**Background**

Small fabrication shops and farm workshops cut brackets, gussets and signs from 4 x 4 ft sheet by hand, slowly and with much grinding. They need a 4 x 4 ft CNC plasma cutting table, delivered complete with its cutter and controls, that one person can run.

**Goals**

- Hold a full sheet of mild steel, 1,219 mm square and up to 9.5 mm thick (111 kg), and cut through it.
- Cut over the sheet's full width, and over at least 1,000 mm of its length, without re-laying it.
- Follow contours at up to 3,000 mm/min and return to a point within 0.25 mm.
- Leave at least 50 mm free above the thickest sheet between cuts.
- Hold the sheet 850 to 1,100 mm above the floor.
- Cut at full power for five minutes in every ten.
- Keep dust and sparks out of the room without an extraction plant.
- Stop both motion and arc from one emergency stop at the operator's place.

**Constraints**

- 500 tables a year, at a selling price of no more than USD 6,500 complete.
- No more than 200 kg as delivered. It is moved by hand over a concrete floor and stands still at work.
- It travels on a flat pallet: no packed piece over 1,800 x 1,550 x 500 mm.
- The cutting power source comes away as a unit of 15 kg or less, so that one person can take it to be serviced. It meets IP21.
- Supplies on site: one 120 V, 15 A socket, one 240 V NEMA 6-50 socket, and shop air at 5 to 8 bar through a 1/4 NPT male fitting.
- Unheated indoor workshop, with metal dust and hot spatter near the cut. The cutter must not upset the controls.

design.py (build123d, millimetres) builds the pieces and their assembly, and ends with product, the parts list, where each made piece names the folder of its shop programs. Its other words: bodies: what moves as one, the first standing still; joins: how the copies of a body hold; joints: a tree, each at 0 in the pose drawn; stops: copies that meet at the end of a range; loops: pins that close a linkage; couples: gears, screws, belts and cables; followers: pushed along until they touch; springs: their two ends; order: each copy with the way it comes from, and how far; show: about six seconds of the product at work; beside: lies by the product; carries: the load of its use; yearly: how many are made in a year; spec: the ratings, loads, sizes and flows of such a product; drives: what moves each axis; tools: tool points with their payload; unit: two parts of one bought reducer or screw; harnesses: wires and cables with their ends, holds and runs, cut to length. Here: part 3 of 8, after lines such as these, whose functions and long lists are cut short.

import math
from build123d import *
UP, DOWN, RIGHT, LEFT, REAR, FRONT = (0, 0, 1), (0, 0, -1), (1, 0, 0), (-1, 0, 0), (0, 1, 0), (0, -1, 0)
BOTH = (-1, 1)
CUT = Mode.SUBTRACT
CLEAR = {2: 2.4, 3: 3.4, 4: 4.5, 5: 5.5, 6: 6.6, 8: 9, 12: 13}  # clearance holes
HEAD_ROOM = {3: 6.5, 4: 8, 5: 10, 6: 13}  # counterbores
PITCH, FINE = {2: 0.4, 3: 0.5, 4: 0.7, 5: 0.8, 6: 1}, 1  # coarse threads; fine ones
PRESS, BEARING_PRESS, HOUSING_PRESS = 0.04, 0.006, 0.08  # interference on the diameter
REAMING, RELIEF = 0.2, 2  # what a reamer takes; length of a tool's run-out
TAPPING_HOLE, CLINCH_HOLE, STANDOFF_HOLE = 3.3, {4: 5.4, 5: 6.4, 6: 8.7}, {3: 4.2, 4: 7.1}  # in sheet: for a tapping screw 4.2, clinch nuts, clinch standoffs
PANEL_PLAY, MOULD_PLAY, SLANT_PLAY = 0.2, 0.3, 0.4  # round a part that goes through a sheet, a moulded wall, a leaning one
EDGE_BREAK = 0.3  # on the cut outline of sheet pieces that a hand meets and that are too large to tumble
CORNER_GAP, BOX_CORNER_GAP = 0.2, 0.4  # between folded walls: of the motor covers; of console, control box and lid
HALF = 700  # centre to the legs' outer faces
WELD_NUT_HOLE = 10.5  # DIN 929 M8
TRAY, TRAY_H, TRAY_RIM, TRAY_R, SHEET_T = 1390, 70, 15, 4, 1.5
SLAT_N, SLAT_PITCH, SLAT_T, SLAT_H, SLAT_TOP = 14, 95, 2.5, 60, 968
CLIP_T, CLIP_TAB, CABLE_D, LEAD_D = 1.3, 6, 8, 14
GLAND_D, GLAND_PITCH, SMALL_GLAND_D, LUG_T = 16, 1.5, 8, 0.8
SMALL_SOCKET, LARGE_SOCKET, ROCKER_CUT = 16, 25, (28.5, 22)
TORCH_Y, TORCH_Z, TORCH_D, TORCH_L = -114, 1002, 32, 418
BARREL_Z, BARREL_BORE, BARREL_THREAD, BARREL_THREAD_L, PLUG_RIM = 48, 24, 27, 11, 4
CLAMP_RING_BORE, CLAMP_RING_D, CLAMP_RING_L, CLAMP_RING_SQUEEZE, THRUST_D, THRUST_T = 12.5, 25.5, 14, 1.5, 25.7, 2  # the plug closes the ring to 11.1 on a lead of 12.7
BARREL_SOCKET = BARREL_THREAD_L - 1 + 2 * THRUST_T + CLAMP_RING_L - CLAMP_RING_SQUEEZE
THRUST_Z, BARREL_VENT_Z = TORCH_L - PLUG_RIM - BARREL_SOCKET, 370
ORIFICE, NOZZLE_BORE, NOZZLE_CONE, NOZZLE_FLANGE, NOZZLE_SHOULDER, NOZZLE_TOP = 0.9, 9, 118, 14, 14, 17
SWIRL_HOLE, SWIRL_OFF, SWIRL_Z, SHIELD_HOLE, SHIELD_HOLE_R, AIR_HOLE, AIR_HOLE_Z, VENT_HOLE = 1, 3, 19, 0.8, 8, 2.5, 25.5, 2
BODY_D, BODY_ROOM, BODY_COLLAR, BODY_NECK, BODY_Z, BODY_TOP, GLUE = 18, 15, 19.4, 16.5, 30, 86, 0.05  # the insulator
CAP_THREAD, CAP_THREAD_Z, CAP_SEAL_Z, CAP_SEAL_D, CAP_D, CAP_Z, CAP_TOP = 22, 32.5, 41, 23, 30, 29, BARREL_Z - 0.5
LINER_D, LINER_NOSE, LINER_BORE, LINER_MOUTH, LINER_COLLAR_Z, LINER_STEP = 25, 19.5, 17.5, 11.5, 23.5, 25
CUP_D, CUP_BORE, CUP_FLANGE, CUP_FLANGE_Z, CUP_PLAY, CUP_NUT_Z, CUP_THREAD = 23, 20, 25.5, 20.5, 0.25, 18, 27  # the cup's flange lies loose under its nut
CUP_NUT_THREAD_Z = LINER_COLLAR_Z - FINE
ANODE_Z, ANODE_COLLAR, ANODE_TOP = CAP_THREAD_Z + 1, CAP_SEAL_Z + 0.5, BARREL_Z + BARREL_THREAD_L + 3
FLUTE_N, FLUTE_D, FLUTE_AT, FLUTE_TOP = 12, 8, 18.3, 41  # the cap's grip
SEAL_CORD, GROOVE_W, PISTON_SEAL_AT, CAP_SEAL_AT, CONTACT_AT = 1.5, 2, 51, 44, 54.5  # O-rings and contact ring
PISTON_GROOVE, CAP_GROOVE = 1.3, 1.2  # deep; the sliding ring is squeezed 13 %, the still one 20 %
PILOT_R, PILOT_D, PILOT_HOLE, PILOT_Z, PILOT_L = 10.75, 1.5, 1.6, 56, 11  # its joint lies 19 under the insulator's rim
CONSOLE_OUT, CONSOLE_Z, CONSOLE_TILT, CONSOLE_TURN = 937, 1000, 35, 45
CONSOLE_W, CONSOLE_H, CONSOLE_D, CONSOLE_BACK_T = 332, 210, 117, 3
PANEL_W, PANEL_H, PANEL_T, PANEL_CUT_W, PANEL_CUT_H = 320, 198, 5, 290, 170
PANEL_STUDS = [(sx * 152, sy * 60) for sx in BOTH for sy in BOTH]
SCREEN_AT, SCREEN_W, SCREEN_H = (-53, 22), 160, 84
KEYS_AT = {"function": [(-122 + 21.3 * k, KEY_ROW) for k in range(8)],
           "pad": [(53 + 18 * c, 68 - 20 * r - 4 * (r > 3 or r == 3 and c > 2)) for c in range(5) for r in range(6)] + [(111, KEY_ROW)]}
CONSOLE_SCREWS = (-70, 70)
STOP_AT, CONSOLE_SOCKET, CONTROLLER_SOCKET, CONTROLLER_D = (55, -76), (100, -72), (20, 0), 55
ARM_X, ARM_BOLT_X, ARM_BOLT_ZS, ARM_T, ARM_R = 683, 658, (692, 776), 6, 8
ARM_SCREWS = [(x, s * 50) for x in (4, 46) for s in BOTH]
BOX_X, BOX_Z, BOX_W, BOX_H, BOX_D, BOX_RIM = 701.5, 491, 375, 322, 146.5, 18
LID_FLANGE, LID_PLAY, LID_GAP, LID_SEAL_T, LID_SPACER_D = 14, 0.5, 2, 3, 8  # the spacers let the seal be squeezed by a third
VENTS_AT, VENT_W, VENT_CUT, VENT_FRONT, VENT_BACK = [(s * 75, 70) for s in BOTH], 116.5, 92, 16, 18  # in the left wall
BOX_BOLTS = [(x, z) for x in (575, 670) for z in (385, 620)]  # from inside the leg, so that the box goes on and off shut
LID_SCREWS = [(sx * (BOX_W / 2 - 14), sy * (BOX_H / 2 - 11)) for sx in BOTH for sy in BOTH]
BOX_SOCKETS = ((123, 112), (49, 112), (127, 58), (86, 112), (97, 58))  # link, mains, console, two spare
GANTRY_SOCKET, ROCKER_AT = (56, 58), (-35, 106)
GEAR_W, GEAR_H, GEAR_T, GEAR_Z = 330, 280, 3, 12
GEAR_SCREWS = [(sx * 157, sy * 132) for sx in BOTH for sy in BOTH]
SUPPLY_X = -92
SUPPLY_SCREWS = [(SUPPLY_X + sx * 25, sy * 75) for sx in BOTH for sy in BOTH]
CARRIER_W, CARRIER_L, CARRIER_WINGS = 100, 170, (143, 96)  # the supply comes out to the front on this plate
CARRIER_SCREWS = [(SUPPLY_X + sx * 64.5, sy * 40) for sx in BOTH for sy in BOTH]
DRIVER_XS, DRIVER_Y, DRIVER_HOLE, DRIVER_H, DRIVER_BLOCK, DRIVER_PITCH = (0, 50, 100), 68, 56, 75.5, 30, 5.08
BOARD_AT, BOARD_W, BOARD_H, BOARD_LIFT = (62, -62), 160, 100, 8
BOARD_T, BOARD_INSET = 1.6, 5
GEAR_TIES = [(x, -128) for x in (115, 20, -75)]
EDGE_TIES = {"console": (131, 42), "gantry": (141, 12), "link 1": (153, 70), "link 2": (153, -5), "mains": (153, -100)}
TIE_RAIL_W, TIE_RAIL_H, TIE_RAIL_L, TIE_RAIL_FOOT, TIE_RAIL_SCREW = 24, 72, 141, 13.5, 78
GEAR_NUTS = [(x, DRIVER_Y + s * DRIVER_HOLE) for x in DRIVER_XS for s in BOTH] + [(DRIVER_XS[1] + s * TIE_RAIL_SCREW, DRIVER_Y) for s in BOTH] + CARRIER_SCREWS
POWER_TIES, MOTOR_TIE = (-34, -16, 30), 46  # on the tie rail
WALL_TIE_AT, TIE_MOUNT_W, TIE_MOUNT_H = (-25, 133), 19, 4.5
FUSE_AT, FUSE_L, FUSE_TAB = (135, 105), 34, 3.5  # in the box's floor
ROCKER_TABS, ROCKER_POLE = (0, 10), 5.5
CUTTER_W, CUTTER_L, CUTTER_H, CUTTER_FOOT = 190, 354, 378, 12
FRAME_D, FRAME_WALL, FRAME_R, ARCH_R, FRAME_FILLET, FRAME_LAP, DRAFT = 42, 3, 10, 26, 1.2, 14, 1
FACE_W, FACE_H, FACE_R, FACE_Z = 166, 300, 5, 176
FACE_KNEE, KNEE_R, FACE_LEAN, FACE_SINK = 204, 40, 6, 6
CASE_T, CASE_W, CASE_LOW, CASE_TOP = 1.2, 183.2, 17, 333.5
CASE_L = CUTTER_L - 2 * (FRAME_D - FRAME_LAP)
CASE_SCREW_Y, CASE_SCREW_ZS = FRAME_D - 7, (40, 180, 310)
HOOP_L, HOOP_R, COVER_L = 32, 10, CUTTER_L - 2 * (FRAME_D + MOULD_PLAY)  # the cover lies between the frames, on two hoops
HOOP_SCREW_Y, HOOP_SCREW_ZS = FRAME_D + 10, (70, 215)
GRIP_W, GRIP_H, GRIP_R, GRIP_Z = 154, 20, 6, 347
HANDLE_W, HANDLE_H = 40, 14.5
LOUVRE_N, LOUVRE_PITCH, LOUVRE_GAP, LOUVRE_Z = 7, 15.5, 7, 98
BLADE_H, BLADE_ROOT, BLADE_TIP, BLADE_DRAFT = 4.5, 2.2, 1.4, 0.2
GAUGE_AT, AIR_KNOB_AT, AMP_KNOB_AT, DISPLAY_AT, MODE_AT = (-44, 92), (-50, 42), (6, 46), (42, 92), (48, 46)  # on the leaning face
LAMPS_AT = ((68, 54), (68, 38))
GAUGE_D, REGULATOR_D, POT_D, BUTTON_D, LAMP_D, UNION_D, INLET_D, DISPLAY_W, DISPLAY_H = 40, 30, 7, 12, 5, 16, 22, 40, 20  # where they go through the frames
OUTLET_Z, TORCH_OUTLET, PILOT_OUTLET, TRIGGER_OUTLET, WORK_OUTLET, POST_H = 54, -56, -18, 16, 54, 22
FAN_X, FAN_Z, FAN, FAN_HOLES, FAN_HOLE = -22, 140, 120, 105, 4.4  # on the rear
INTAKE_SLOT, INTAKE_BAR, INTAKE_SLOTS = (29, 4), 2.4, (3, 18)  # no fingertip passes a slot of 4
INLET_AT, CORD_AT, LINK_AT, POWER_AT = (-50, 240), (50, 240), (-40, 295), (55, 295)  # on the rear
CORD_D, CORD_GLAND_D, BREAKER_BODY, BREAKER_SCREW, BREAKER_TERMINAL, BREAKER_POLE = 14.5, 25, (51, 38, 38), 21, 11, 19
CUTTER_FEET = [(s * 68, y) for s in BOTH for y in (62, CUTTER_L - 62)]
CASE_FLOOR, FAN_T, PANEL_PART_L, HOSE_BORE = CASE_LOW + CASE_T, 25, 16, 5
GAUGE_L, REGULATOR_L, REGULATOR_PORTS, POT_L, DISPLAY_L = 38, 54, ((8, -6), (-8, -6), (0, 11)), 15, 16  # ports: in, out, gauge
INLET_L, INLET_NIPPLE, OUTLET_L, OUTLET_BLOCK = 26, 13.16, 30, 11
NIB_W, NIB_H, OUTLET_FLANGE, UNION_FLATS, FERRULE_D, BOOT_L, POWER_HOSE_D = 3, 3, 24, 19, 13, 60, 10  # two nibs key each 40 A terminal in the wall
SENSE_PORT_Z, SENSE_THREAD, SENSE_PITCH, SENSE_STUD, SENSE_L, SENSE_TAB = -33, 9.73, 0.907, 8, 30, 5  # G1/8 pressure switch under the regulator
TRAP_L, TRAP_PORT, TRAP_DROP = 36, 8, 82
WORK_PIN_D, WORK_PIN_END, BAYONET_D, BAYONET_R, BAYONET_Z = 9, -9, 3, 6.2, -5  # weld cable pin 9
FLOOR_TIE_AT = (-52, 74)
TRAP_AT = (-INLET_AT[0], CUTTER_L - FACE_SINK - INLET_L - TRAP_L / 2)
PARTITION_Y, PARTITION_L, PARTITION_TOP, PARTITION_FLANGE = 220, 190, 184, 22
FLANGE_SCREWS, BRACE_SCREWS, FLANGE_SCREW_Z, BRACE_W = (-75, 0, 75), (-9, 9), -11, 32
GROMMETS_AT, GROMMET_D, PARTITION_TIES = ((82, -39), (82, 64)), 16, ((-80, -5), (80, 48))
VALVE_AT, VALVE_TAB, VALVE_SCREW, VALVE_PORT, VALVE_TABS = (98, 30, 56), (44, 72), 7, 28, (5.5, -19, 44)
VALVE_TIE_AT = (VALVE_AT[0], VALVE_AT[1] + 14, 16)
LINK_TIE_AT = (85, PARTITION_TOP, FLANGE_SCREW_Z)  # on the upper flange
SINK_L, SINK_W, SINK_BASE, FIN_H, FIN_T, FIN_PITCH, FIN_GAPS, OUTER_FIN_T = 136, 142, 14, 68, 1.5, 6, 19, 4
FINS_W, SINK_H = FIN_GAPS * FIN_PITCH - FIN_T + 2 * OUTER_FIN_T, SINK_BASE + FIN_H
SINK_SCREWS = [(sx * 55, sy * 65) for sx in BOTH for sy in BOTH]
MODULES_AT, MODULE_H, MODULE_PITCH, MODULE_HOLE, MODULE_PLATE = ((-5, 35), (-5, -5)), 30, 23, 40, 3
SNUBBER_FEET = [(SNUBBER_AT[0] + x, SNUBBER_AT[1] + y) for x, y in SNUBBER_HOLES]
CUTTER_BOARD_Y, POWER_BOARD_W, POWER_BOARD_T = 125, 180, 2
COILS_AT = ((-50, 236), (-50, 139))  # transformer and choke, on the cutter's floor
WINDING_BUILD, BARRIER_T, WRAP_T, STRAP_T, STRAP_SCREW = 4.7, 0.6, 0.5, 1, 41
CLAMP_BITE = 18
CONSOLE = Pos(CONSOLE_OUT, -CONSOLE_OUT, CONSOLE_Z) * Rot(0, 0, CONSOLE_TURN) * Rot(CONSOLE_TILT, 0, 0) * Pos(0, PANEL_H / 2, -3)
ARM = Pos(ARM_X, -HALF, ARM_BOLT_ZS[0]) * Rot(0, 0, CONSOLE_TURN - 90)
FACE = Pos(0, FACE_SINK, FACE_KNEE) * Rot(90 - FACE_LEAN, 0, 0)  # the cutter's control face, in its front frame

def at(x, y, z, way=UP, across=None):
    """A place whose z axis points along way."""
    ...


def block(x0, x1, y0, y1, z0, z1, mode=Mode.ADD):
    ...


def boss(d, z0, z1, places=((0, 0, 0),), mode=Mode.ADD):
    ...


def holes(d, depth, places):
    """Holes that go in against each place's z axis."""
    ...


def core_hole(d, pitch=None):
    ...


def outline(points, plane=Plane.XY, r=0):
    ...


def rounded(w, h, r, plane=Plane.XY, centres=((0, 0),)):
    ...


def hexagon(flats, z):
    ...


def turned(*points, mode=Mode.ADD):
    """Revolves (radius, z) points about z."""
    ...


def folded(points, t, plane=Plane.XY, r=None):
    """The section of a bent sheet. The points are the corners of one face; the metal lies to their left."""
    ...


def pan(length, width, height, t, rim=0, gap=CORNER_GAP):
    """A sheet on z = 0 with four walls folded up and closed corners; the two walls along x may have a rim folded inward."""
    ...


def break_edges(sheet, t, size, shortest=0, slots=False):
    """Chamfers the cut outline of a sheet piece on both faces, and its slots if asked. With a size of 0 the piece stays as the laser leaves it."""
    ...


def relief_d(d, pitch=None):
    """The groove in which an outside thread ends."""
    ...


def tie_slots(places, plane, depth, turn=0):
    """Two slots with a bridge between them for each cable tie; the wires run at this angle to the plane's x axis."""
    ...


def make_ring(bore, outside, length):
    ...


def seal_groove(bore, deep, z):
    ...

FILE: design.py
def make_anode_sleeve():
    """The cap screws onto its lower thread, the barrel onto its upper one."""
    bore, neck, collar = BODY_D / 2 + GLUE, relief_d(CAP_THREAD, FINE) / 2, CAP_SEAL_D / 2 - 0.05
    nose, thread_top = relief_d(BARREL_THREAD, FINE) / 2, BARREL_Z + BARREL_THREAD_L - 1
    with BuildPart() as sleeve:
        turned((bore, ANODE_Z), (neck, ANODE_Z), (CAP_THREAD / 2, ANODE_Z + 0.7), (CAP_THREAD / 2, ANODE_COLLAR - RELIEF), (neck, ANODE_COLLAR - RELIEF), (neck, ANODE_COLLAR),
               (collar, ANODE_COLLAR), (collar, BARREL_Z), (BARREL_THREAD / 2, BARREL_Z), (BARREL_THREAD / 2, thread_top), (nose, thread_top + 0.7), (nose, ANODE_TOP), (bore, ANODE_TOP))
        seal_groove(CAP_SEAL_D, CAP_GROOVE, CAP_SEAL_AT)
        boss(PILOT_HOLE, PILOT_Z, ANODE_TOP, [(PILOT_R, 0)], CUT)
    return sleeve.part


def make_cap_liner():
    """Screws onto the sleeve and lifts the nozzle by its shoulder, without centring it. The cup's nut screws onto its collar."""
    low, core, root = NOZZLE_SHOULDER - 2, core_hole(CAP_THREAD, FINE) / 2, relief_d(CUP_THREAD, FINE) / 2
    with BuildPart() as liner:
        turned((LINER_MOUTH / 2, low), (LINER_NOSE / 2, low), (LINER_NOSE / 2, LINER_COLLAR_Z), (root, LINER_COLLAR_Z), (CUP_THREAD / 2, LINER_COLLAR_Z + 0.7), (CUP_THREAD / 2, CAP_Z),
               (LINER_D / 2, CAP_Z), (LINER_D / 2, CAP_TOP), (CAP_SEAL_D / 2 + 0.4, CAP_TOP), (CAP_SEAL_D / 2, CAP_TOP - 1),
               (CAP_SEAL_D / 2, CAP_SEAL_Z), (CAP_THREAD / 2, CAP_SEAL_Z), (CAP_THREAD / 2, CAP_THREAD_Z), (core, CAP_THREAD_Z), (core, LINER_STEP),
               (LINER_BORE / 2, LINER_STEP), (LINER_BORE / 2, NOZZLE_SHOULDER), (LINER_MOUTH / 2, NOZZLE_SHOULDER))
        with PolarLocations(SHIELD_HOLE_R, 6):
            boss(SHIELD_HOLE, low, NOZZLE_SHOULDER, mode=CUT)
    return liner.part


def make_retaining_cap():
    with BuildPart() as cap:
        boss(CAP_D, CAP_Z, CAP_TOP)
        boss(LINER_D + 2 * GLUE, CAP_Z, CAP_TOP, mode=CUT)
        with PolarLocations(FLUTE_AT, FLUTE_N):
            boss(FLUTE_D, CAP_Z, FLUTE_TOP, mode=CUT)
    return cap.part


def make_outer_nozzle():
    """A ceramic cup that hangs by its flange, with play all round: the brass grows without straining it."""
    top = LINER_COLLAR_Z - CUP_PLAY
    with BuildPart() as cup:
        turned((6.5, 4), (9, 4), (CUP_D / 2, 9), (CUP_D / 2, CUP_FLANGE_Z), (CUP_FLANGE / 2, CUP_FLANGE_Z), (CUP_FLANGE / 2, top), (CUP_BORE / 2, top), (CUP_BORE / 2, 10.5), (6.5, 7))
    return cup.part


def make_cup_nut():
    """Screwed by hand against the retaining cap; its lip carries the cup."""
    lip, core = CUP_D / 2 + CUP_PLAY, core_hole(CUP_THREAD, FINE) / 2
    with BuildPart() as nut:
        turned((lip, CUP_NUT_Z), (CAP_D / 2 - 1, CUP_NUT_Z), (CAP_D / 2, CUP_NUT_THREAD_Z), (CAP_D / 2, CAP_Z), (CUP_THREAD / 2, CAP_Z), (CUP_THREAD / 2, CUP_NUT_THREAD_Z),
               (core, CUP_NUT_THREAD_Z), (core, CUP_FLANGE_Z), (lip, CUP_FLANGE_Z))
    return nut.part


def make_torch_barrel():
    """Both sockets are alike. Air that leaks past the stem's tail leaves by the vent."""
    top = TORCH_L - PLUG_RIM
    ends = [at(0, 0, BARREL_Z, DOWN), (0, 0, top)]
    with BuildPart() as barrel:
        boss(TORCH_D, BARREL_Z, top)
        boss(BARREL_BORE, BARREL_Z, top, mode=CUT)
        holes(core_hole(BARREL_THREAD, FINE), BARREL_SOCKET, ends)
        holes(BARREL_THREAD, BARREL_THREAD_L, ends)
        holes(VENT_HOLE, TORCH_D / 2, [at(0, TORCH_D / 2, BARREL_VENT_Z, REAR)])
    return barrel.part


def make_thrust_washer():
    """One lies under the lead's clamp ring, and one lets the plug turn on it."""
    return make_ring(LEAD_D, THRUST_D, THRUST_T)


def make_barrel_plug():
    """The nut of the gland in the barrel's top."""
    neck, low = relief_d(BARREL_THREAD, FINE) / 2, 1 - PLUG_RIM - BARREL_THREAD_L
    with BuildPart() as plug:
        turned((LEAD_D / 2, low), (neck, low), (BARREL_THREAD / 2, low + 0.7), (BARREL_THREAD / 2, -PLUG_RIM - RELIEF), (neck, -PLUG_RIM - RELIEF), (neck, -PLUG_RIM),
               (TORCH_D / 2, -PLUG_RIM), (TORCH_D / 2, -1), (TORCH_D / 2 - 1, 0), (LEAD_D / 2 + 1, 0), (LEAD_D / 2, -1))
    return plug.part


# ---------------------------------------------------------------- console

CONSOLE_SCREW_Z = CONSOLE_D - 16


def make_console_housing(edge_break=EDGE_BREAK):
    """Lying on its face."""
    with BuildPart() as housing:
        pan(CONSOLE_W, CONSOLE_H, CONSOLE_D, SHEET_T, gap=BOX_CORNER_GAP)
        extrude(rounded(PANEL_CUT_W, PANEL_CUT_H, 2), SHEET_T, mode=CUT)
        holes(CLEAR[4], SHEET_T, [(x, y, SHEET_T) for x, y in PANEL_STUDS])
        holes(CLEAR[4], SHEET_T, [at(s * CONSOLE_W / 2, y, CONSOLE_SCREW_Z, (s, 0, 0)) for s in BOTH for y in CONSOLE_SCREWS])
        holes(ESTOP_D + 0.2, SHEET_T, [at(CONSOLE_W / 2, -STOP_AT[0], -STOP_AT[1], RIGHT)])
        break_edges(housing, SHEET_T, edge_break, shortest=4 * SHEET_T)  # all but the corner reliefs
    return housing.part


def make_console_back(edge_break=EDGE_BREAK):
    half, t = CONSOLE_W / 2 - SHEET_T, CONSOLE_BACK_T
    with BuildPart() as back:
        extrude(folded([(-half, 25), (-half, 0), (half, 0), (half, 25)], t, Plane.XZ), CONSOLE_H / 2 - SHEET_T - 0.5, both=True)
        holes(4, t, [at(s * half, y, CONSOLE_D - CONSOLE_SCREW_Z, (s, 0, 0)) for s in BOTH for y in CONSOLE_SCREWS])
        holes(CLINCH_HOLE[6], t, [(x, y, t) for x, y in ARM_SCREWS])
        holes(SMALL_SOCKET + PANEL_PLAY, t, [(*CONSOLE_SOCKET, t)])
        break_edges(back, t, edge_break)
    return back.part


def make_console_arm(edge_break=EDGE_BREAK):
    """A gusset on the table's diagonal, with one flange for the leg and one for the console."""
    console = ARM.inverse() * CONSOLE
    web, bend = -console.position.Y - ARM_T, ARM_R + ARM_T
    low, high = -20, ARM_BOLT_ZS[1] - ARM_BOLT_ZS[0] + 20
    toe = Vector(-45, 0).rotate(Axis.Z, 90 - CONSOLE_TURN)
    corners = [(console * Pos(0, y, -CONSOLE_D - z)).position for y, z in ((70, 30), (70, bend), (-70, bend), (-70, 30))]
    with BuildPart() as arm:
        extrude(folded([(12, 0), (0, 0), (toe.X, toe.Y)], ARM_T, Plane.XY.offset(low), ARM_R), high - low, dir=UP)
        gusset = [(10, low), (40, low), (235, high - 30), *[(p.X, p.Z) for p in corners[::-1]], (20, high), (10, high)]
        extrude(outline(gusset, Plane.XZ), ARM_T, dir=FRONT)
        flange = [(ARM_SCREWS[-1][0] + 12, -CONSOLE_D), (web, -CONSOLE_D), (web, -CONSOLE_D - bend - 2)]
        extrude(folded(flange, ARM_T, Plane(console * Rot(90, 0, 0)), ARM_R), 70, both=True)
        holes(CLEAR[6], ARM_T, [console * Pos(x, y, -CONSOLE_D) for x, y in ARM_SCREWS])
        holes(CLEAR[8], ARM_T, [ARM.inverse() * at(ARM_BOLT_X, -HALF, z, REAR) for z in ARM_BOLT_ZS])
        break_edges(arm, ARM_T, edge_break)
    return arm.part


FASCIA_W, FASCIA_H = PANEL_W - 18, PANEL_H - 18


def make_controller():
    with BuildPart() as case:
        extrude(rounded(PANEL_W, PANEL_H, 4), PANEL_T)
        chamfer(case.edges().group_by(Axis.Z)[-1], 1.5)
        extrude(rounded(FASCIA_W, FASCIA_H, 3, Plane.XY.offset(PANEL_T)), -1, mode=CUT)
        extrude(rounded(SCREEN_W + 14, SCREEN_H + 14, 3, centres=[SCREEN_AT]), PANEL_T)
        extrude(rounded(SCREEN_W, SCREEN_H, 1, Plane.XY.offset(PANEL_T), [SCREEN_AT]), -2, mode=CUT)
        extrude(rounded(PANEL_CUT_W - 2, PANEL_CUT_H - 2, 3), -CONTROLLER_D)
        extrude(rounded(36, 11.5, 0.5, Plane.XY.offset(-CONTROLLER_D), [CONTROLLER_SOCKET]), 7, mode=CUT)  # header for a pluggable terminal 3.81
        boss(4, -8, 0, PANEL_STUDS)
    return case.part


def make_controller_fascia():
    with BuildPart() as fascia:
        extrude(rounded(FASCIA_W, FASCIA_H, 3), 1)
        extrude(rounded(SCREEN_W + 14, SCREEN_H + 14, 3, centres=[SCREEN_AT]), 1, mode=CUT)
    return fascia.part


def make_controller_keys(kind):
    """The row of function keys, the keypad, a large key, the USB flap or the screen."""
    w, h, t = {"function": (17, 13, 1), "pad": (15.5, 17, 1), "large": (24, 24, 1), "flap": (13, 30, 2), "screen": (SCREEN_W, SCREEN_H, 1.5)}[kind]
    with BuildPart() as key:
        extrude(rounded(w, h, 1 if kind == "screen" else 2.5, centres=KEYS_AT.get(kind, [(0, 0)])), t)
    return key.part


# ---------------------------------------------------------------- control box

def make_control_box(edge_break=EDGE_BREAK):
    """The two rims and the side walls' edges press into the lid's seal; the corner seams are filled with sealant."""
    with BuildPart() as box:
        pan(BOX_W, BOX_H, BOX_D, SHEET_T, BOX_RIM, BOX_CORNER_GAP)
        holes(WELD_NUT_HOLE, SHEET_T, [(x - BOX_X, z - BOX_Z, SHEET_T) for x, z in BOX_BOLTS])
        holes(STANDOFF_HOLE[4], SHEET_T, [(x, y, SHEET_T) for x, y in GEAR_SCREWS])
        holes(CLINCH_HOLE[4], SHEET_T, [(x, y, BOX_D) for x, y in LID_SCREWS])
        holes(SMALL_SOCKET + PANEL_PLAY, SHEET_T, [at(BOX_W / 2, y, z, RIGHT) for y, z in BOX_SOCKETS])
        holes(LARGE_SOCKET + PANEL_PLAY, SHEET_T, [at(BOX_W / 2, *GANTRY_SOCKET, RIGHT)])
        holes(12.3, SHEET_T, [at(FUSE_AT[0], -BOX_H / 2, FUSE_AT[1], FRONT)])
        extrude(rounded(*ROCKER_CUT, 0.3, Plane.YZ.offset(BOX_W / 2), [ROCKER_AT]), -SHEET_T, mode=CUT)
        extrude(rounded(VENT_CUT, VENT_CUT, 0.3, Plane.YZ.offset(-BOX_W / 2), VENTS_AT), SHEET_T, mode=CUT)
        break_edges(box, SHEET_T, edge_break, shortest=4 * SHEET_T)  # all but the corner reliefs
    return box.part


def make_box_lid(edge_break=EDGE_BREAK):
    """Lying on its face; its flanges lap over the box."""
    over = 2 * (SHEET_T + LID_PLAY)
    with BuildPart() as lid:
        pan(BOX_W + over, BOX_H + over, LID_FLANGE, SHEET_T, gap=BOX_CORNER_GAP)
        holes(CLEAR[4], SHEET_T, [(x, y, SHEET_T) for x, y in LID_SCREWS])
        break_edges(lid, SHEET_T, edge_break, shortest=4 * SHEET_T)  # all but the corner reliefs
    return lid.part


def make_lid_seal():
    with BuildPart() as seal:
        with BuildSketch():
            Rectangle(BOX_W, BOX_H - 4 * SHEET_T)
            offset(amount=2 * SHEET_T - BOX_RIM, kind=Kind.INTERSECTION, mode=CUT)
            with Locations(*LID_SCREWS):
                Circle(LID_SPACER_D / 2, mode=CUT)
        extrude(amount=LID_SEAL_T)
    return seal.part


def make_vent_filter():
    """A louvred grille over a filter mat."""
    with BuildPart() as vent:
        block(-VENT_W / 2, VENT_W / 2, -VENT_W / 2, VENT_W / 2, 0, VENT_FRONT)
        chamfer(vent.edges().group_by(Axis.Z)[-1], 0.4 * VENT_FRONT)
        snap_in(VENT_CUT, VENT_CUT, VENT_BACK, 1, SHEET_T)
        with Locations((0, 0, VENT_FRONT)), GridLocations(0, 12, 1, 6):
            Box(0.85 * VENT_CUT, 6, VENT_FRONT, mode=CUT)
    return vent.part


def make_gear_plate():
    with BuildPart() as plate:
        extrude(rounded(GEAR_W, GEAR_H, 4), GEAR_T)
        holes(CLEAR[4], GEAR_T, [(x, y, GEAR_T) for x, y in GEAR_SCREWS])
        holes(HEAD_ROOM[5], GEAR_T, [(x, y, GEAR_T) for x, y in SUPPLY_SCREWS])  # for the heads under the supply's carrier
        holes(CLINCH_HOLE[4], GEAR_T, [(x, y, GEAR_T) for x, y in GEAR_NUTS])
        holes(STANDOFF_HOLE[3], GEAR_T, [(BOARD_AT[0] + x, BOARD_AT[1] + y, GEAR_T) for x, y in board_holes(BOARD_W)])
        tie_slots(GEAR_TIES, Plane.XY, GEAR_T)
        tie_slots(EDGE_TIES.values(), Plane.XY, GEAR_T, 90)
    return plate.part


def make_supply_carrier():
    """Screwed under the supply on the bench; its wings are screwed to the gear plate from the front."""
    with BuildPart() as carrier:
        with BuildSketch() as plan:
            Rectangle(CARRIER_W, CARRIER_L)
            Rectangle(*CARRIER_WINGS)
            fillet(plan.vertices(), 4)
        extrude(amount=GEAR_T)
        holes(CLEAR[4], GEAR_T, [(x - SUPPLY_X, y, GEAR_T) for x, y in SUPPLY_SCREWS + CARRIER_SCREWS])
    return carrier.part

def make_tie_rail():
    """Bridges the three drivers between their terminal blocks, and takes the weight of the wires off the terminals"""
    half = TIE_RAIL_L / 2
    side = [(half + TIE_RAIL_FOOT, SHEET_T), (half, SHEET_T), (half, TIE_RAIL_H)]
    with BuildPart() as rail:
        extrude(folded(side + [(-x, z) for x, z in side[::-1]], SHEET_T, Plane.XZ), TIE_RAIL_W / 2, both=True)
        holes(CLEAR[4], SHEET_T, [(s * TIE_RAIL_SCREW, 0, SHEET_T) for s in BOTH])
        tie_slots([(x, 0) for x in POWER_TIES], Plane.XY.offset(TIE_RAIL_H), -SHEET_T, 90)
        tie_slots([(MOTOR_TIE, 0)], Plane.XY.offset(TIE_RAIL_H), -SHEET_T)
    return rail.part


def make_tie_mount():
    """The wires lie along y on its bridge."""
    with BuildPart() as mount:
        extrude(rounded(TIE_MOUNT_W, TIE_MOUNT_W, 1), 2)
        extrude(rounded(8, 8, 1), TIE_MOUNT_H)
        block(-4, 4, -2.2, 2.2, 2, TIE_MOUNT_H - 1, CUT)
    return mount.part


def make_stepper_driver():
    with BuildPart() as driver:
        block(-17, 17, -61, 61, 0, 3)
        block(-17, 17, -50, 50, 3, 66)
        for y in (-DRIVER_BLOCK, DRIVER_BLOCK):
            block(-6, 6, y - 16, y + 16, 66, DRIVER_H)
            holes(3, 6, [(0, y + (k - 2.5) * DRIVER_PITCH, DRIVER_H) for k in range(6)])
        holes(CLEAR[4], 3, [(0, s * DRIVER_HOLE, 3) for s in BOTH])
    return driver.part


def board_holes(width):
    return [(sx * (width / 2 - BOARD_INSET), sy * (BOARD_H / 2 - BOARD_INSET)) for sx in BOTH for sy in BOTH]


def bare_board(width, t=BOARD_T):
    with BuildPart() as board:
        extrude(rounded(width, BOARD_H, 2), t)
        holes(3.2, t, [(x, y, t) for x, y in board_holes(width)])
    return board.part


def make_main_board():
    return bare_board(BOARD_W)


def snap_in(w, h, depth, rim, panel):
    """A housing for a w x h cut-out, with a barb at each end."""
    block(-w / 2 - 1.5, w / 2 + 1.5, -h / 2 - 1.5, h / 2 + 1.5, 0, rim)
    extrude(rounded(w - 0.2, h - 0.2, 0.5), -depth)
    for s in BOTH:
        extrude(outline([(s * (w / 2 - 0.2), -panel), (s * (w / 2 + 0.5), -panel), (s * (w / 2 - 0.2), -panel - 7)], Plane.XZ), 4, both=True)


def rocker_seat():
    block(-12.6, 12.6, -9.6, 9.6, -4, 2.2, CUT)
    holes(3.1, 21, [at(0, 10.5, 0, REAR)])


def make_rocker_housing():
    with BuildPart() as housing:
        snap_in(*ROCKER_CUT, 17, 2.2, SHEET_T)
        rocker_seat()
        with Locations(*[(x, s * ROCKER_POLE, -21.5) for x in ROCKER_TABS for s in BOTH]):
            Box(0.8, 6.3, 9)
    return housing.part


def make_rocker():
    with BuildPart() as rocker:
        extrude(outline([(-11, 0), (0, -2), (11, 0), (11, 3.5), (0, 4.5), (-11, 7)], Plane.XZ), 9.5, both=True)
        boss(3, -10.4, 10.4, [at(0, 0, 0, REAR)])
    return rocker.part


def make_fuse_holder():
    with BuildPart() as holder:
        turned((0, -FUSE_L), (5.5, -FUSE_L), (5.5, -10), (6, -10), (6, 0), (7.5, 0), (7.5, 3), (5.5, 3), (5.5, 7), (0, 7))
        block(-4, 4, -0.6, 0.6, 5.5, 7, CUT)
        with Locations(*[(s * FUSE_TAB, 0, -FUSE_L - 4) for s in BOTH]):
            Box(0.8, 4.8, 8)
    return holder.part


def make_socket(d):
    """A round panel socket with thread d before and behind its flange."""
    with BuildPart() as socket:
        turned((0, -14), (d / 2 - 3, -14), (d / 2 - 3, -9), (d / 2, -9), (d / 2, 0), (d / 2 + 2, 0), (d / 2 + 2, 2), (d / 2, 2), (d / 2, 11), (d / 2 - 1.5, 11), (d / 2 - 1.5, 3), (0, 3))
    return socket.part


PLUG_L = 50


def make_plug(d):
    r = d / 2
    with BuildPart() as plug:
        turned((0, 4), (r - 1.6, 4), (r - 1.6, 11), (r, 11), (r, 3.5), (r + 2, 3.5), (r + 2, 16), (r, 16), (r, 18), (r + 0.5, 18), (r + 0.5, 32), (r - 2.5, 40), (r - 2.5, PLUG_L), (0, PLUG_L))
        block(-r - 1, r + 1, -3, 3, 42, 48)
    return plug.part


def make_socket_cap():
    with BuildPart() as cap:
        turned((0, 11), (8, 11), (8, 3.5), (9.5, 3.5), (9.5, 12), (8.5, 13), (0, 13))
    return cap.part


def make_mains_plug(side, length, spacing, blade, earth):
    """Lying on z = 0, the cord's end on y = 0; blade is (thickness, width, length)"""
    with BuildPart() as plug:
        loft([rounded(w, w, w / 4, Plane.XZ.offset(-y), [(0, side / 2)]) for y, w in ((0, side / 2 + 2), (length / 2, side), (length, side))], ruled=True)
        with Locations(*[(s * spacing / 2, length + blade[2] / 2, side / 2 - spacing / 3) for s in BOTH]):
            Box(blade[0], blade[2], blade[1])
        boss(earth, 0, blade[2] + 3, [at(0, length, side / 2 + 0.6 * spacing, REAR)])
    return plug.part


def make_gland(d, cable):
    """Thread d, closed on a cable of this diameter."""
    r, size = d / 2, d / GLAND_D
    with BuildPart() as gland:
        boss(d, -9, 0)
        extrude(hexagon(d + 3, 0), 5 * size)
        turned((0, 5 * size), (r, 5 * size), (r, 8 * size), (r + 1.5, 8 * size), (r + 1.5, 18 * size), (r - 1, 23 * size), (0, 23 * size))
        Hole(cable / 2)
    return gland.part


# ---------------------------------------------------------------- cutter

def tapered(w, h, r, z, sign, top_r=None):
    """A rounded prism through an end frame, of this size at the frame's back; sign 1 widens it forward."""
    length = FRAME_D + 1
    grow = length * math.tan(math.radians(DRAFT)) * (sign > 0)
    with BuildPart() as prism:
        with BuildSketch(Plane((0, FRAME_D - length * (sign > 0), z), (-sign, 0, 0), (0, sign, 0))) as section:
            Rectangle(w + 2 * grow, h + 2 * grow)
            fillet(section.vertices().group_by(Axis.Y)[-1], (top_r or r) + grow)
            fillet(section.vertices().group_by(Axis.Y)[0], r + grow)
        extrude(amount=length, taper=DRAFT)
    return prism.part


def before(depth, lean):
    """All that lies in front of the face at this depth, which leans back above the knee."""
    top, knees = CUTTER_H + 5, [(depth, FACE_KNEE)] * bool(lean)
    with BuildPart() as front:
        extrude(outline([(-5, 0), (depth, 0), *knees, (depth + (top - FACE_KNEE) * math.tan(math.radians(lean)), top), (-5, top)], Plane.YZ), CUTTER_W, both=True)
        for knee in knees:
            fillet(front.edges().sort_by_distance((0, *knee))[0], KNEE_R)
    return front.part


def frame_body(lean, inset):
    """An end frame as a solid block, with its sunken face and the opening under the arch; inset by the wall, it is the hollow."""
    high, middle = CUTTER_H - CUTTER_FOOT, (CUTTER_H + CUTTER_FOOT) / 2
    with BuildPart(mode=Mode.PRIVATE) as sink:
        add(tapered(FACE_W + 2 * inset, FACE_H + 2 * inset, FACE_R + inset, FACE_Z, 1))
        add(before(FACE_SINK + inset, lean), mode=Mode.INTERSECT)
        fillet(sink.edges(Select.NEW), FRAME_FILLET + inset)
    with BuildPart(mode=Mode.PRIVATE) as body:
        add(tapered(CUTTER_W - 2 * inset, high - 2 * inset, FRAME_R - inset, middle, -1, ARCH_R - inset))
        add([sink.part, tapered(GRIP_W + 2 * inset, GRIP_H + 2 * inset, GRIP_R + inset, GRIP_Z, 1)], mode=CUT)
        add(before(inset, lean), mode=CUT)
        fillet(body.edges(Select.NEW), FRAME_FILLET + FRAME_WALL - inset)
    return body.part


FRAME_SCREWS = [at(s * CUTTER_W / 2, CASE_SCREW_Y, z, (s, 0, 0)) for s in BOTH for z in CASE_SCREW_ZS] + [at(0, CASE_SCREW_Y, CUTTER_H)]


def end_frame(lean):
    add(frame_body(lean, 0))
    add(frame_body(lean, FRAME_WALL), mode=CUT)
    holes(CLEAR[4], FRAME_WALL + 1, FRAME_SCREWS)


def louvres(width):
    """Slots, each under a tapering blade."""
    zs = [LOUVRE_Z + k * LOUVRE_PITCH for k in range(LOUVRE_N)]
    with BuildPart(mode=Mode.PRIVATE) as blade:
        block(-width / 2 - FRAME_FILLET, width / 2 + FRAME_FILLET, FACE_SINK, FACE_SINK + 1, 0, BLADE_ROOT + 2 * FRAME_FILLET)
        sections = ((FACE_SINK, BLADE_ROOT, 0), (FACE_SINK - BLADE_H, BLADE_TIP, BLADE_DRAFT))
        loft([rounded(width - 2 * draft, t, 0.6, Plane.XZ.offset(-y), [(0, FRAME_FILLET + draft + t / 2)]) for y, t, draft in sections])
        fillet(blade.faces().filter_by(Plane.XZ).sort_by(Axis.Y)[1].inner_wires()[0].edges(), FRAME_WALL / 4)
    with Locations(*[(0, 0, z + LOUVRE_GAP / 2) for z in zs]):
        add(blade.part)
    extrude(rounded(width, LOUVRE_GAP, FRAME_FILLET, Plane.XZ.offset(-FACE_SINK), [(0, z) for z in zs]), -FRAME_WALL, mode=CUT)


def on_wall(x, z):
    return at(x, FACE_SINK, z, FRONT)


def nibs(d, play=0, plane=Plane.XY):
    """The two keys across a round body of diameter d."""
    return rounded(NIB_W + play, d + 2 * NIB_H + play, 0.8, plane)


def make_front_frame():
    """The openings in the leaning face run along the mould's pull."""
    def through_face(x, y):
        return at(*(FACE * Pos(x, y, -FRAME_WALL / 2)).position, FRONT)

    with BuildPart() as frame:
        end_frame(FACE_LEAN)
        louvres(156)
        for d, places in ((GAUGE_D, [GAUGE_AT]), (REGULATOR_D, [AIR_KNOB_AT]), (POT_D, [AMP_KNOB_AT]), (BUTTON_D, [MODE_AT]), (LAMP_D, LAMPS_AT)):
            boss(d + SLANT_PLAY, -4, 4, [through_face(*p) for p in places], CUT)
        extrude(rounded(DISPLAY_W, DISPLAY_H + PANEL_PLAY, 0.5, Plane(through_face(*DISPLAY_AT))), 4, both=True, mode=CUT)
        for d, x in ((UNION_D, TORCH_OUTLET), (BUTTON_D, PILOT_OUTLET), (SMALL_SOCKET, TRIGGER_OUTLET), (LARGE_SOCKET, WORK_OUTLET)):
            holes(d + MOULD_PLAY, FRAME_WALL, [on_wall(x, OUTLET_Z)])
        for d, x in ((UNION_D, TORCH_OUTLET), (LARGE_SOCKET, WORK_OUTLET)):
            extrude(nibs(d, PANEL_PLAY, Plane(on_wall(x, OUTLET_Z))), -FRAME_WALL, mode=CUT)
    return frame.part


FAN_SCREWS = [(FAN_X + sx * FAN_HOLES / 2, FAN_Z + sz * FAN_HOLES / 2) for sx in BOTH for sz in BOTH]


def make_rear_frame():
    with BuildPart() as frame:
        end_frame(0)
        grille = GridLocations(*[size + INTAKE_BAR for size in INTAKE_SLOT], *INTAKE_SLOTS).local_locations
        extrude(rounded(*INTAKE_SLOT, FRAME_FILLET, Plane(on_wall(FAN_X, FAN_Z)), grille), -FRAME_WALL, mode=CUT)
        for d, place in ((INLET_D, INLET_AT), (CORD_GLAND_D, CORD_AT), (LARGE_SOCKET, LINK_AT)):
            holes(d + MOULD_PLAY, FRAME_WALL, [on_wall(*place)])
        holes(CLEAR[4], FRAME_WALL, [on_wall(x, z) for x, z in FAN_SCREWS])
        holes(CLEAR[3], FRAME_WALL, [on_wall(POWER_AT[0] + s * BREAKER_SCREW, POWER_AT[1]) for s in BOTH])
        extrude(rounded(*ROCKER_CUT, 0.5, Plane.XZ.offset(-FACE_SINK), [POWER_AT]), -FRAME_WALL, mode=CUT)
    return frame.part


CASE_SCREW_YS = (CASE_SCREW_Y - CUTTER_L / 2, CUTTER_L / 2 - CASE_SCREW_Y)


def make_cutter_chassis():
    half = CASE_W / 2 - CASE_T
    with BuildPart() as chassis:
        extrude(folded([(-half, 35), (-half, 0), (half, 0), (half, 35)], CASE_T, Plane.XZ), CASE_L / 2, both=True)
        holes(TAPPING_HOLE, CASE_T, [at(s * half, y, CASE_SCREW_ZS[0] - CASE_LOW, (s, 0, 0)) for s in BOTH for y in CASE_SCREW_YS])
        straps = [(x, y + s * STRAP_SCREW) for x, y in COILS_AT for s in BOTH]
        for d, places in ((TAPPING_HOLE, CUTTER_FEET + straps), (CLEAR[4], [(-FLANGE_SCREW_Z, PARTITION_Y + y) for y in FLANGE_SCREWS]), (8, [TRAP_AT])):
            holes(d, CASE_T, [(x, y - CUTTER_L / 2, CASE_T) for x, y in places])
        tie_slots([FLOOR_TIE_AT], Plane((0, -CUTTER_L / 2, 0), RIGHT, UP), CASE_T)
    return chassis.part


def case_section(out):
    """Top and sides of a hoop, or of what lies this far outside it; the hoop's top on z = 0."""
    half, low = CASE_W / 2 + out, CASE_LOW + 5.5 - CASE_TOP
    return folded([(half, low), (half, out), (-half, out), (-half, low)], CASE_T, Plane.XZ, HOOP_R + out)  # rolled corners


def case_sides(out, ys, zs):
    return [at(s * (CASE_W / 2 + out), y, z - CASE_TOP, (s, 0, 0)) for s in BOTH for y in ys for z in zs]


def make_case_hoop():
    """Welded to an end of the chassis; an end frame laps over one half of it, the cover over the other"""
    edge = FRAME_D - FRAME_LAP
    with BuildPart() as hoop:
        extrude(case_section(0), HOOP_L, dir=REAR)
        holes(CLEAR[4], CASE_T, case_sides(0, [CASE_SCREW_Y - edge], CASE_SCREW_ZS[:1]))
        holes(TAPPING_HOLE, CASE_T, case_sides(0, [CASE_SCREW_Y - edge], CASE_SCREW_ZS[1:]) + case_sides(0, [HOOP_SCREW_Y - edge], HOOP_SCREW_ZS))
    return hoop.part


COVER_SCREWS = case_sides(CASE_T, [s * (CUTTER_L / 2 - HOOP_SCREW_Y) for s in BOTH], HOOP_SCREW_ZS)


def make_cutter_cover(edge_break=EDGE_BREAK):
    with BuildPart() as cover:
        extrude(case_section(CASE_T), COVER_L / 2, both=True)
        holes(CLEAR[4], CASE_T, COVER_SCREWS)
        break_edges(cover, CASE_T, edge_break)
    return cover.part


def handle_section():
    with BuildSketch(Plane.XZ) as section:
        RectangleRounded(HANDLE_W, HANDLE_H, 6)
        RectangleRounded(HANDLE_W - 6, HANDLE_H - 6, 3, mode=CUT)
    return section.sketch


def make_cutter_handle():
    with BuildPart() as handle:
        extrude(handle_section(), CASE_L / 2, both=True)
        holes(TAPPING_HOLE, 4, [(0, y, HANDLE_H / 2) for y in CASE_SCREW_YS])
    return handle.part


def make_rubber_foot():
    with BuildPart() as foot:
        turned((2.25, 0), (12.5, 0), (10.5, -CASE_LOW), (5, -CASE_LOW), (5, -5), (2.25, -5))
    return foot.part


def make_fan():
    with BuildPart() as fan:
        extrude(rounded(FAN, FAN, 6), -FAN_T)
        holes(FAN - 4, FAN_T, [(0, 0, 0)])
        boss(44, -24, 0)
        with PolarLocations(39, 7), Locations(Pos(0, 0, -14) * Rot(35, 0, 0)):
            Box(35, 24, 1.2)
        with PolarLocations(40, 4), Locations((0, 0, -1.5)):
            Box(38, 4, 3)
        holes(FAN_HOLE, FAN_T, [(x - FAN_X, z - FAN_Z, 0) for x, z in FAN_SCREWS])
    return fan.part


def make_gauge():
    with BuildPart() as gauge:
        turned((0, -GAUGE_L), (4.8, -GAUGE_L), (4.8, -24), (GAUGE_D / 2, -24), (GAUGE_D / 2, 0), (22, 0), (21, 4), (18.3, 4), (18.3, 2), (19, 2), (19, 1), (0, 1))
    return gauge.part


def make_gauge_dial():
    with BuildPart() as dial:
        boss(38, 1, 2)
        with Locations((0, 0, 2)), PolarLocations(15.5, 11, -45, 297):
            Box(4, 0.7, 0.6, mode=CUT)
        extrude(outline([(-4, -2), (-2, -4), (10, 10)], Plane.XY.offset(2)), 0.8, dir=UP)
    return dial.part


SENSE_PORT = at(0, -20, SENSE_PORT_Z, FRONT)


def make_regulator():
    with BuildPart() as body:
        extrude(rounded(40, 40, 6, Plane.XY.offset(-FRAME_WALL)), -45)
        boss(REGULATOR_D, -FRAME_WALL, 6)
        holes(10.1, 14, [(0, 0, 6)])
        for port, d in zip(REGULATOR_PORTS, (14, 14, 9)):
            boss(d, -REGULATOR_L, -45, [port])
            boss(HOSE_BORE * d / 14, -REGULATOR_L, -36, [port], CUT)
        boss(30, -36, -30, mode=CUT)  # the valve's chamber
        holes(SENSE_THREAD, SENSE_STUD, [SENSE_PORT])
    return body.part


def fluted_knob(d, z0, z1):
    boss(d, z0, z1)
    with PolarLocations(d / 2 + 1.5, 12):
        boss(5, z0 + 4, z1, mode=CUT)


def make_regulator_knob():
    with BuildPart() as knob:
        fluted_knob(28, 6.2, 28)  # the M30 panel nut passes over it
        boss(10, -7.9, 6.2)
    return knob.part


def make_potentiometer():
    with BuildPart() as body:
        boss(24, -POT_L, -FRAME_WALL)
        with Locations((0, -8, -POT_L - 2)), GridLocations(5, 0, 3, 1):
            Box(2.5, 0.5, 4)
        boss(POT_D, -FRAME_WALL, 3.5)
        boss(6.1, -8, 3.5, mode=CUT)
    return body.part


def make_potentiometer_shaft():
    with BuildPart() as shaft:
        boss(6, -7.9, 16)
        block(1.5, 4, -4, 4, 6, 16, CUT)
    return shaft.part


def make_current_knob():
    with BuildPart() as knob:
        fluted_knob(30, 1, 19)
        boss(25.5, 1, 4, mode=CUT)
        add(make_potentiometer_shaft(), mode=CUT)
    return knob.part


def make_display():
    with BuildPart() as display:
        snap_in(DISPLAY_W, DISPLAY_H, DISPLAY_L, 1.5, FRAME_WALL)
    return display.part


def make_panel_part(d, head, high, bore=0):
    """A button, post or fitting with a head in front of the panel and thread d behind it."""
    with BuildPart() as part:
        turned((0, -PANEL_PART_L), (d / 2, -PANEL_PART_L), (d / 2, 0), (head / 2, 0), (head / 2, high - 1), (head / 2 - 1, high), (0, high))
        if bore:
            holes(bore, 14, [(0, 0, high)])
    return part.part


def make_cutter_switch():
    """A two-pole breaker that is worked by a rocker. It goes in from behind the wall, and has four screw clamps in its back"""
    w, h, deep = BREAKER_BODY
    with BuildPart() as breaker:
        extrude(rounded(w, h, 2, Plane.XY.offset(-FRAME_WALL)), -deep)
        extrude(rounded(ROCKER_CUT[0] - MOULD_PLAY, ROCKER_CUT[1] - MOULD_PLAY, 0.5, Plane.XY.offset(-FRAME_WALL)), FRAME_WALL + 2.2)
        rocker_seat()
        holes(3, 6, [(s * BREAKER_SCREW, 0, -FRAME_WALL) for s in BOTH])
        holes(5, 12, [at(sx * BREAKER_TERMINAL, sy * BREAKER_POLE / 2, -FRAME_WALL - deep, DOWN) for sx in BOTH for sy in BOTH])
    return breaker.part


def make_air_inlet():
    """1/4 NPT outside. A spanner on its hexagon turns the G1/4 nipple into the trap, and later holds it against the user's fitting."""
    with BuildPart() as inlet:
        extrude(hexagon(27, 0), 8)
        boss(INLET_D, -PANEL_PART_L, 0)
        holes(13.72, 14, [(0, 0, 8)])
        boss(16, -INLET_L, -PANEL_PART_L)
        boss(INLET_NIPPLE, -INLET_L - 9, -INLET_L)
        Hole(3.5)
    return inlet.part


def make_torch_outlet():
    """Behind the panel: a block with the cable's clamp, and the hose's port."""
    with BuildPart() as outlet:
        add(make_socket(UNION_D))
        boss(OUTLET_FLANGE, 0, 2)
        extrude(nibs(UNION_D), PANEL_PLAY - FRAME_WALL)
        extrude(rounded(OUTLET_BLOCK, OUTLET_BLOCK, 2.5, Plane.XY.offset(-9)), 9 - OUTLET_L)
        Hole(HOSE_BORE / 2)
    return outlet.part


def make_trap():
    """The inlet on z = 0; the air goes up z, and the bowl hangs toward -y."""
    middle = [at(0, 0, TRAP_L / 2, FRONT)]
    with BuildPart() as trap:
        extrude(rounded(34, 30, 4), TRAP_L)
        boss(14, TRAP_L, TRAP_L + TRAP_PORT)
        boss(26, 0, TRAP_DROP - 10, middle)
        fillet(trap.edges().sort_by(Axis.Y)[0], 8)
        boss(8, 0, TRAP_DROP, middle)
        boss(20, -5, TRAP_DROP - 18, middle, CUT)
        boss(HOSE_BORE, 0, TRAP_L + TRAP_PORT, mode=CUT)
        boss(INLET_NIPPLE, 0, 10, mode=CUT)
    return trap.part


def make_air_valve():
    """Its foot on z = 0, the ports along x."""
    with BuildPart() as valve:
        block(-15, 15, -12, 12, 0, 24)
        boss(14, -VALVE_PORT, VALVE_PORT, [at(0, 0, 12, RIGHT)])
        boss(10, 24, 58)
        extrude(rounded(28, 22, 3, Plane.XY.offset(25)), 29)
        with Locations((0, VALVE_TABS[1] + 4, VALVE_TABS[2])), GridLocations(2 * VALVE_TABS[0], 0, 2, 1):
            Box(0.8, 8, 6.3)
        boss(HOSE_BORE, -VALVE_PORT, VALVE_PORT, [at(0, 0, 12, RIGHT)], CUT)
        boss(4, 0, 6, [(0, s * VALVE_SCREW) for s in BOTH], CUT)
    return valve.part


def make_lamp():
    with BuildPart() as lamp:
        boss(LAMP_D, 1, 8.6)
        fillet(lamp.edges().sort_by(Axis.Z)[-1], 2.4)
        boss(5.8, 0, 1)
        with Locations((-1.25, 0, -2), (1.25, 0, -2)):
            Box(0.5, 0.5, 4)
    return lamp.part


def make_torch_union():
    """A union nut on the ferrule that is crimped onto the power hose and its core."""
    with BuildPart() as union:
        extrude(hexagon(UNION_FLATS, 3.5), 14.5)
        boss(UNION_D, 3.5, 11, mode=CUT)
        boss(UNION_D - 3.2, 4, 11)
        boss(FERRULE_D, 11, PLUG_L)
        Hole(HOSE_BORE / 2)
    return union.part


def make_union_boot():
    """Grips the ferrule and lies against the panel: the live brass shows through it, but no finger reaches it"""
    room, grip, tail = OUTLET_FLANGE / 2 + 0.1, FERRULE_D / 2 - PRESS, POWER_HOSE_D / 2 + 0.3
    with BuildPart() as boot:
        turned((room, 0), (room + 2, 0), (room + 2, 21), (grip + 2, 30), (grip + 2, PLUG_L + 2), (tail + 1.5, BOOT_L), (tail, BOOT_L), (tail, PLUG_L + 1), (grip, PLUG_L), (grip, 29), (room, 20))
    return boot.part


def make_pressure_switch():
    """Its shoulder on z = 0."""
    with BuildPart() as sensor:
        boss(SENSE_THREAD, -SENSE_STUD, 0)
        extrude(hexagon(19, 0), 10)
        boss(18, 10, SENSE_L)
        with Locations(*[(s * SENSE_TAB, 0, SENSE_L + 4.5) for s in BOTH]):
            Box(0.8, 6.3, 9)
    return sensor.part


def make_work_socket():
    """The plug's stud goes in by the keyway, and half a turn draws it tight behind the shoulder."""
    shoulder = BAYONET_Z + BAYONET_D / 2
    with BuildPart() as socket:
        add(make_panel_part(LARGE_SOCKET, 32, 4))
        extrude(nibs(LARGE_SOCKET), PANEL_PLAY - FRAME_WALL)
        boss(WORK_PIN_D + 0.1, WORK_PIN_END - 1, 4, mode=CUT)
        boss(2 * BAYONET_R + 0.6, WORK_PIN_END - 1, shoulder, mode=CUT)
        block(-BAYONET_D / 2 - 0.2, BAYONET_D / 2 + 0.2, 0, BAYONET_R + 0.2, shoulder, 4, CUT)
    return socket.part


def make_work_plug():
    with BuildPart() as plug:
        turned((0, WORK_PIN_END), (WORK_PIN_D / 2, WORK_PIN_END), (WORK_PIN_D / 2, 4), (11, 4), (11, 24), (6, PLUG_L), (0, PLUG_L))
        boss(BAYONET_D, 0, BAYONET_R, [at(0, 0, BAYONET_Z, FRONT)])
    return plug.part


def make_work_clamp():
    with BuildPart() as clamp:
        for s in BOTH:
            jaw = [(SLAT_T / 2, 0), (5, 0), (17, 35), (13, 78), (40, 172), (30, 175), (1, 85), (1, 65), (9, 38), (SLAT_T / 2, 10)]
            extrude(outline([(s * y, z) for y, z in jaw], Plane.YZ), 9, both=True)
        boss(16, -11, 11, [at(0, 0, 75, RIGHT)])
        block(-6, 6, -9, 9, CLAMP_BITE, CLAMP_BITE + 2)  # the braid between the jaws
    return clamp.part


# ---------------------------------------------------------------- inverter

def make_partition():
    """Stands on the cutter's floor. The heat sink looks through its window; the tab carries the air valve."""
    low, edge, front = CASE_FLOOR - FAN_Z, SHEET_T - PARTITION_FLANGE, VALVE_AT[0]
    with BuildPart() as partition:
        extrude(folded([(PARTITION_TOP, edge), (PARTITION_TOP, SHEET_T), (low, SHEET_T), (low, edge)], SHEET_T, Plane.YZ), PARTITION_L / 2, both=True)
        extrude(folded([(0, 0), (front, 0), (front, VALVE_TAB[1])], SHEET_T, Plane.XZ.offset(-VALVE_AT[1])), VALVE_TAB[0] / 2, both=True)
        extrude(rounded(SINK_L - 10, 118, 3), SHEET_T, mode=CUT)
        tie_slots(PARTITION_TIES, Plane.XY, SHEET_T, 90)
        tie_slots([(0, 0)], Plane(LINK_TIE_AT, UP, REAR), -SHEET_T)
        tie_slots([VALVE_TIE_AT[1:]], Plane.YZ.offset(front), -SHEET_T)
        standoffs = [(x, CUTTER_BOARD_Y + y) for width in (POWER_BOARD_W, BOARD_W) for x, y in board_holes(width)]
        for d, places in ((CLEAR[4], SINK_SCREWS), (STANDOFF_HOLE[3], standoffs + SNUBBER_FEET), (GROMMET_D, GROMMETS_AT)):
            boss(d, 0, SHEET_T, places, CUT)
        holes(TAPPING_HOLE, SHEET_T, [at(x, low, FLANGE_SCREW_Z, FRONT) for x in FLANGE_SCREWS] + [at(x, PARTITION_TOP, FLANGE_SCREW_Z, REAR) for x in BRACE_SCREWS])
        holes(CLEAR[4], SHEET_T, [at(*VALVE_AT, RIGHT) * Pos(0, s * VALVE_SCREW) for s in BOTH])
    return partition.part


def make_cross_brace():
    """Lies on the partition, and steadies it between the cover's sides."""
    half = CASE_W / 2 - 0.3
    with BuildPart() as brace:
        extrude(folded([(half, -10), (half, SHEET_T), (-half, SHEET_T), (-half, -10)], SHEET_T, Plane.YZ), BRACE_W / 2, both=True)
        boss(CLEAR[4], 0, SHEET_T, [(x, -FLANGE_SCREW_Z) for x in BRACE_SCREWS], CUT)
    return brace.part


def make_grommet():
    r = GROMMET_D / 2
    with BuildPart() as grommet:
        turned((5, -2.5), (r + 2.5, -2.5), (r + 2.5, 0), (r, 0), (r, SHEET_T), (r + 2.5, SHEET_T), (r + 2.5, SHEET_T + 2.5), (5, SHEET_T + 2.5))
    return grommet.part


def sink_section():
    with BuildSketch(Plane.YZ) as section:
        Rectangle(SINK_W, SINK_BASE, align=(Align.CENTER, Align.MAX))
        Rectangle(FINS_W, SINK_H, align=(Align.CENTER, Align.MAX))
        with Locations((0, -SINK_H)), GridLocations(FIN_PITCH, 0, FIN_GAPS, 1):
            RectangleRounded(FIN_PITCH - FIN_T, 2 * FIN_H, 2, mode=CUT)
    return section.sketch


MODULE_SCREWS = [(x + s * MODULE_HOLE, y) for x, y in MODULES_AT for s in BOTH]
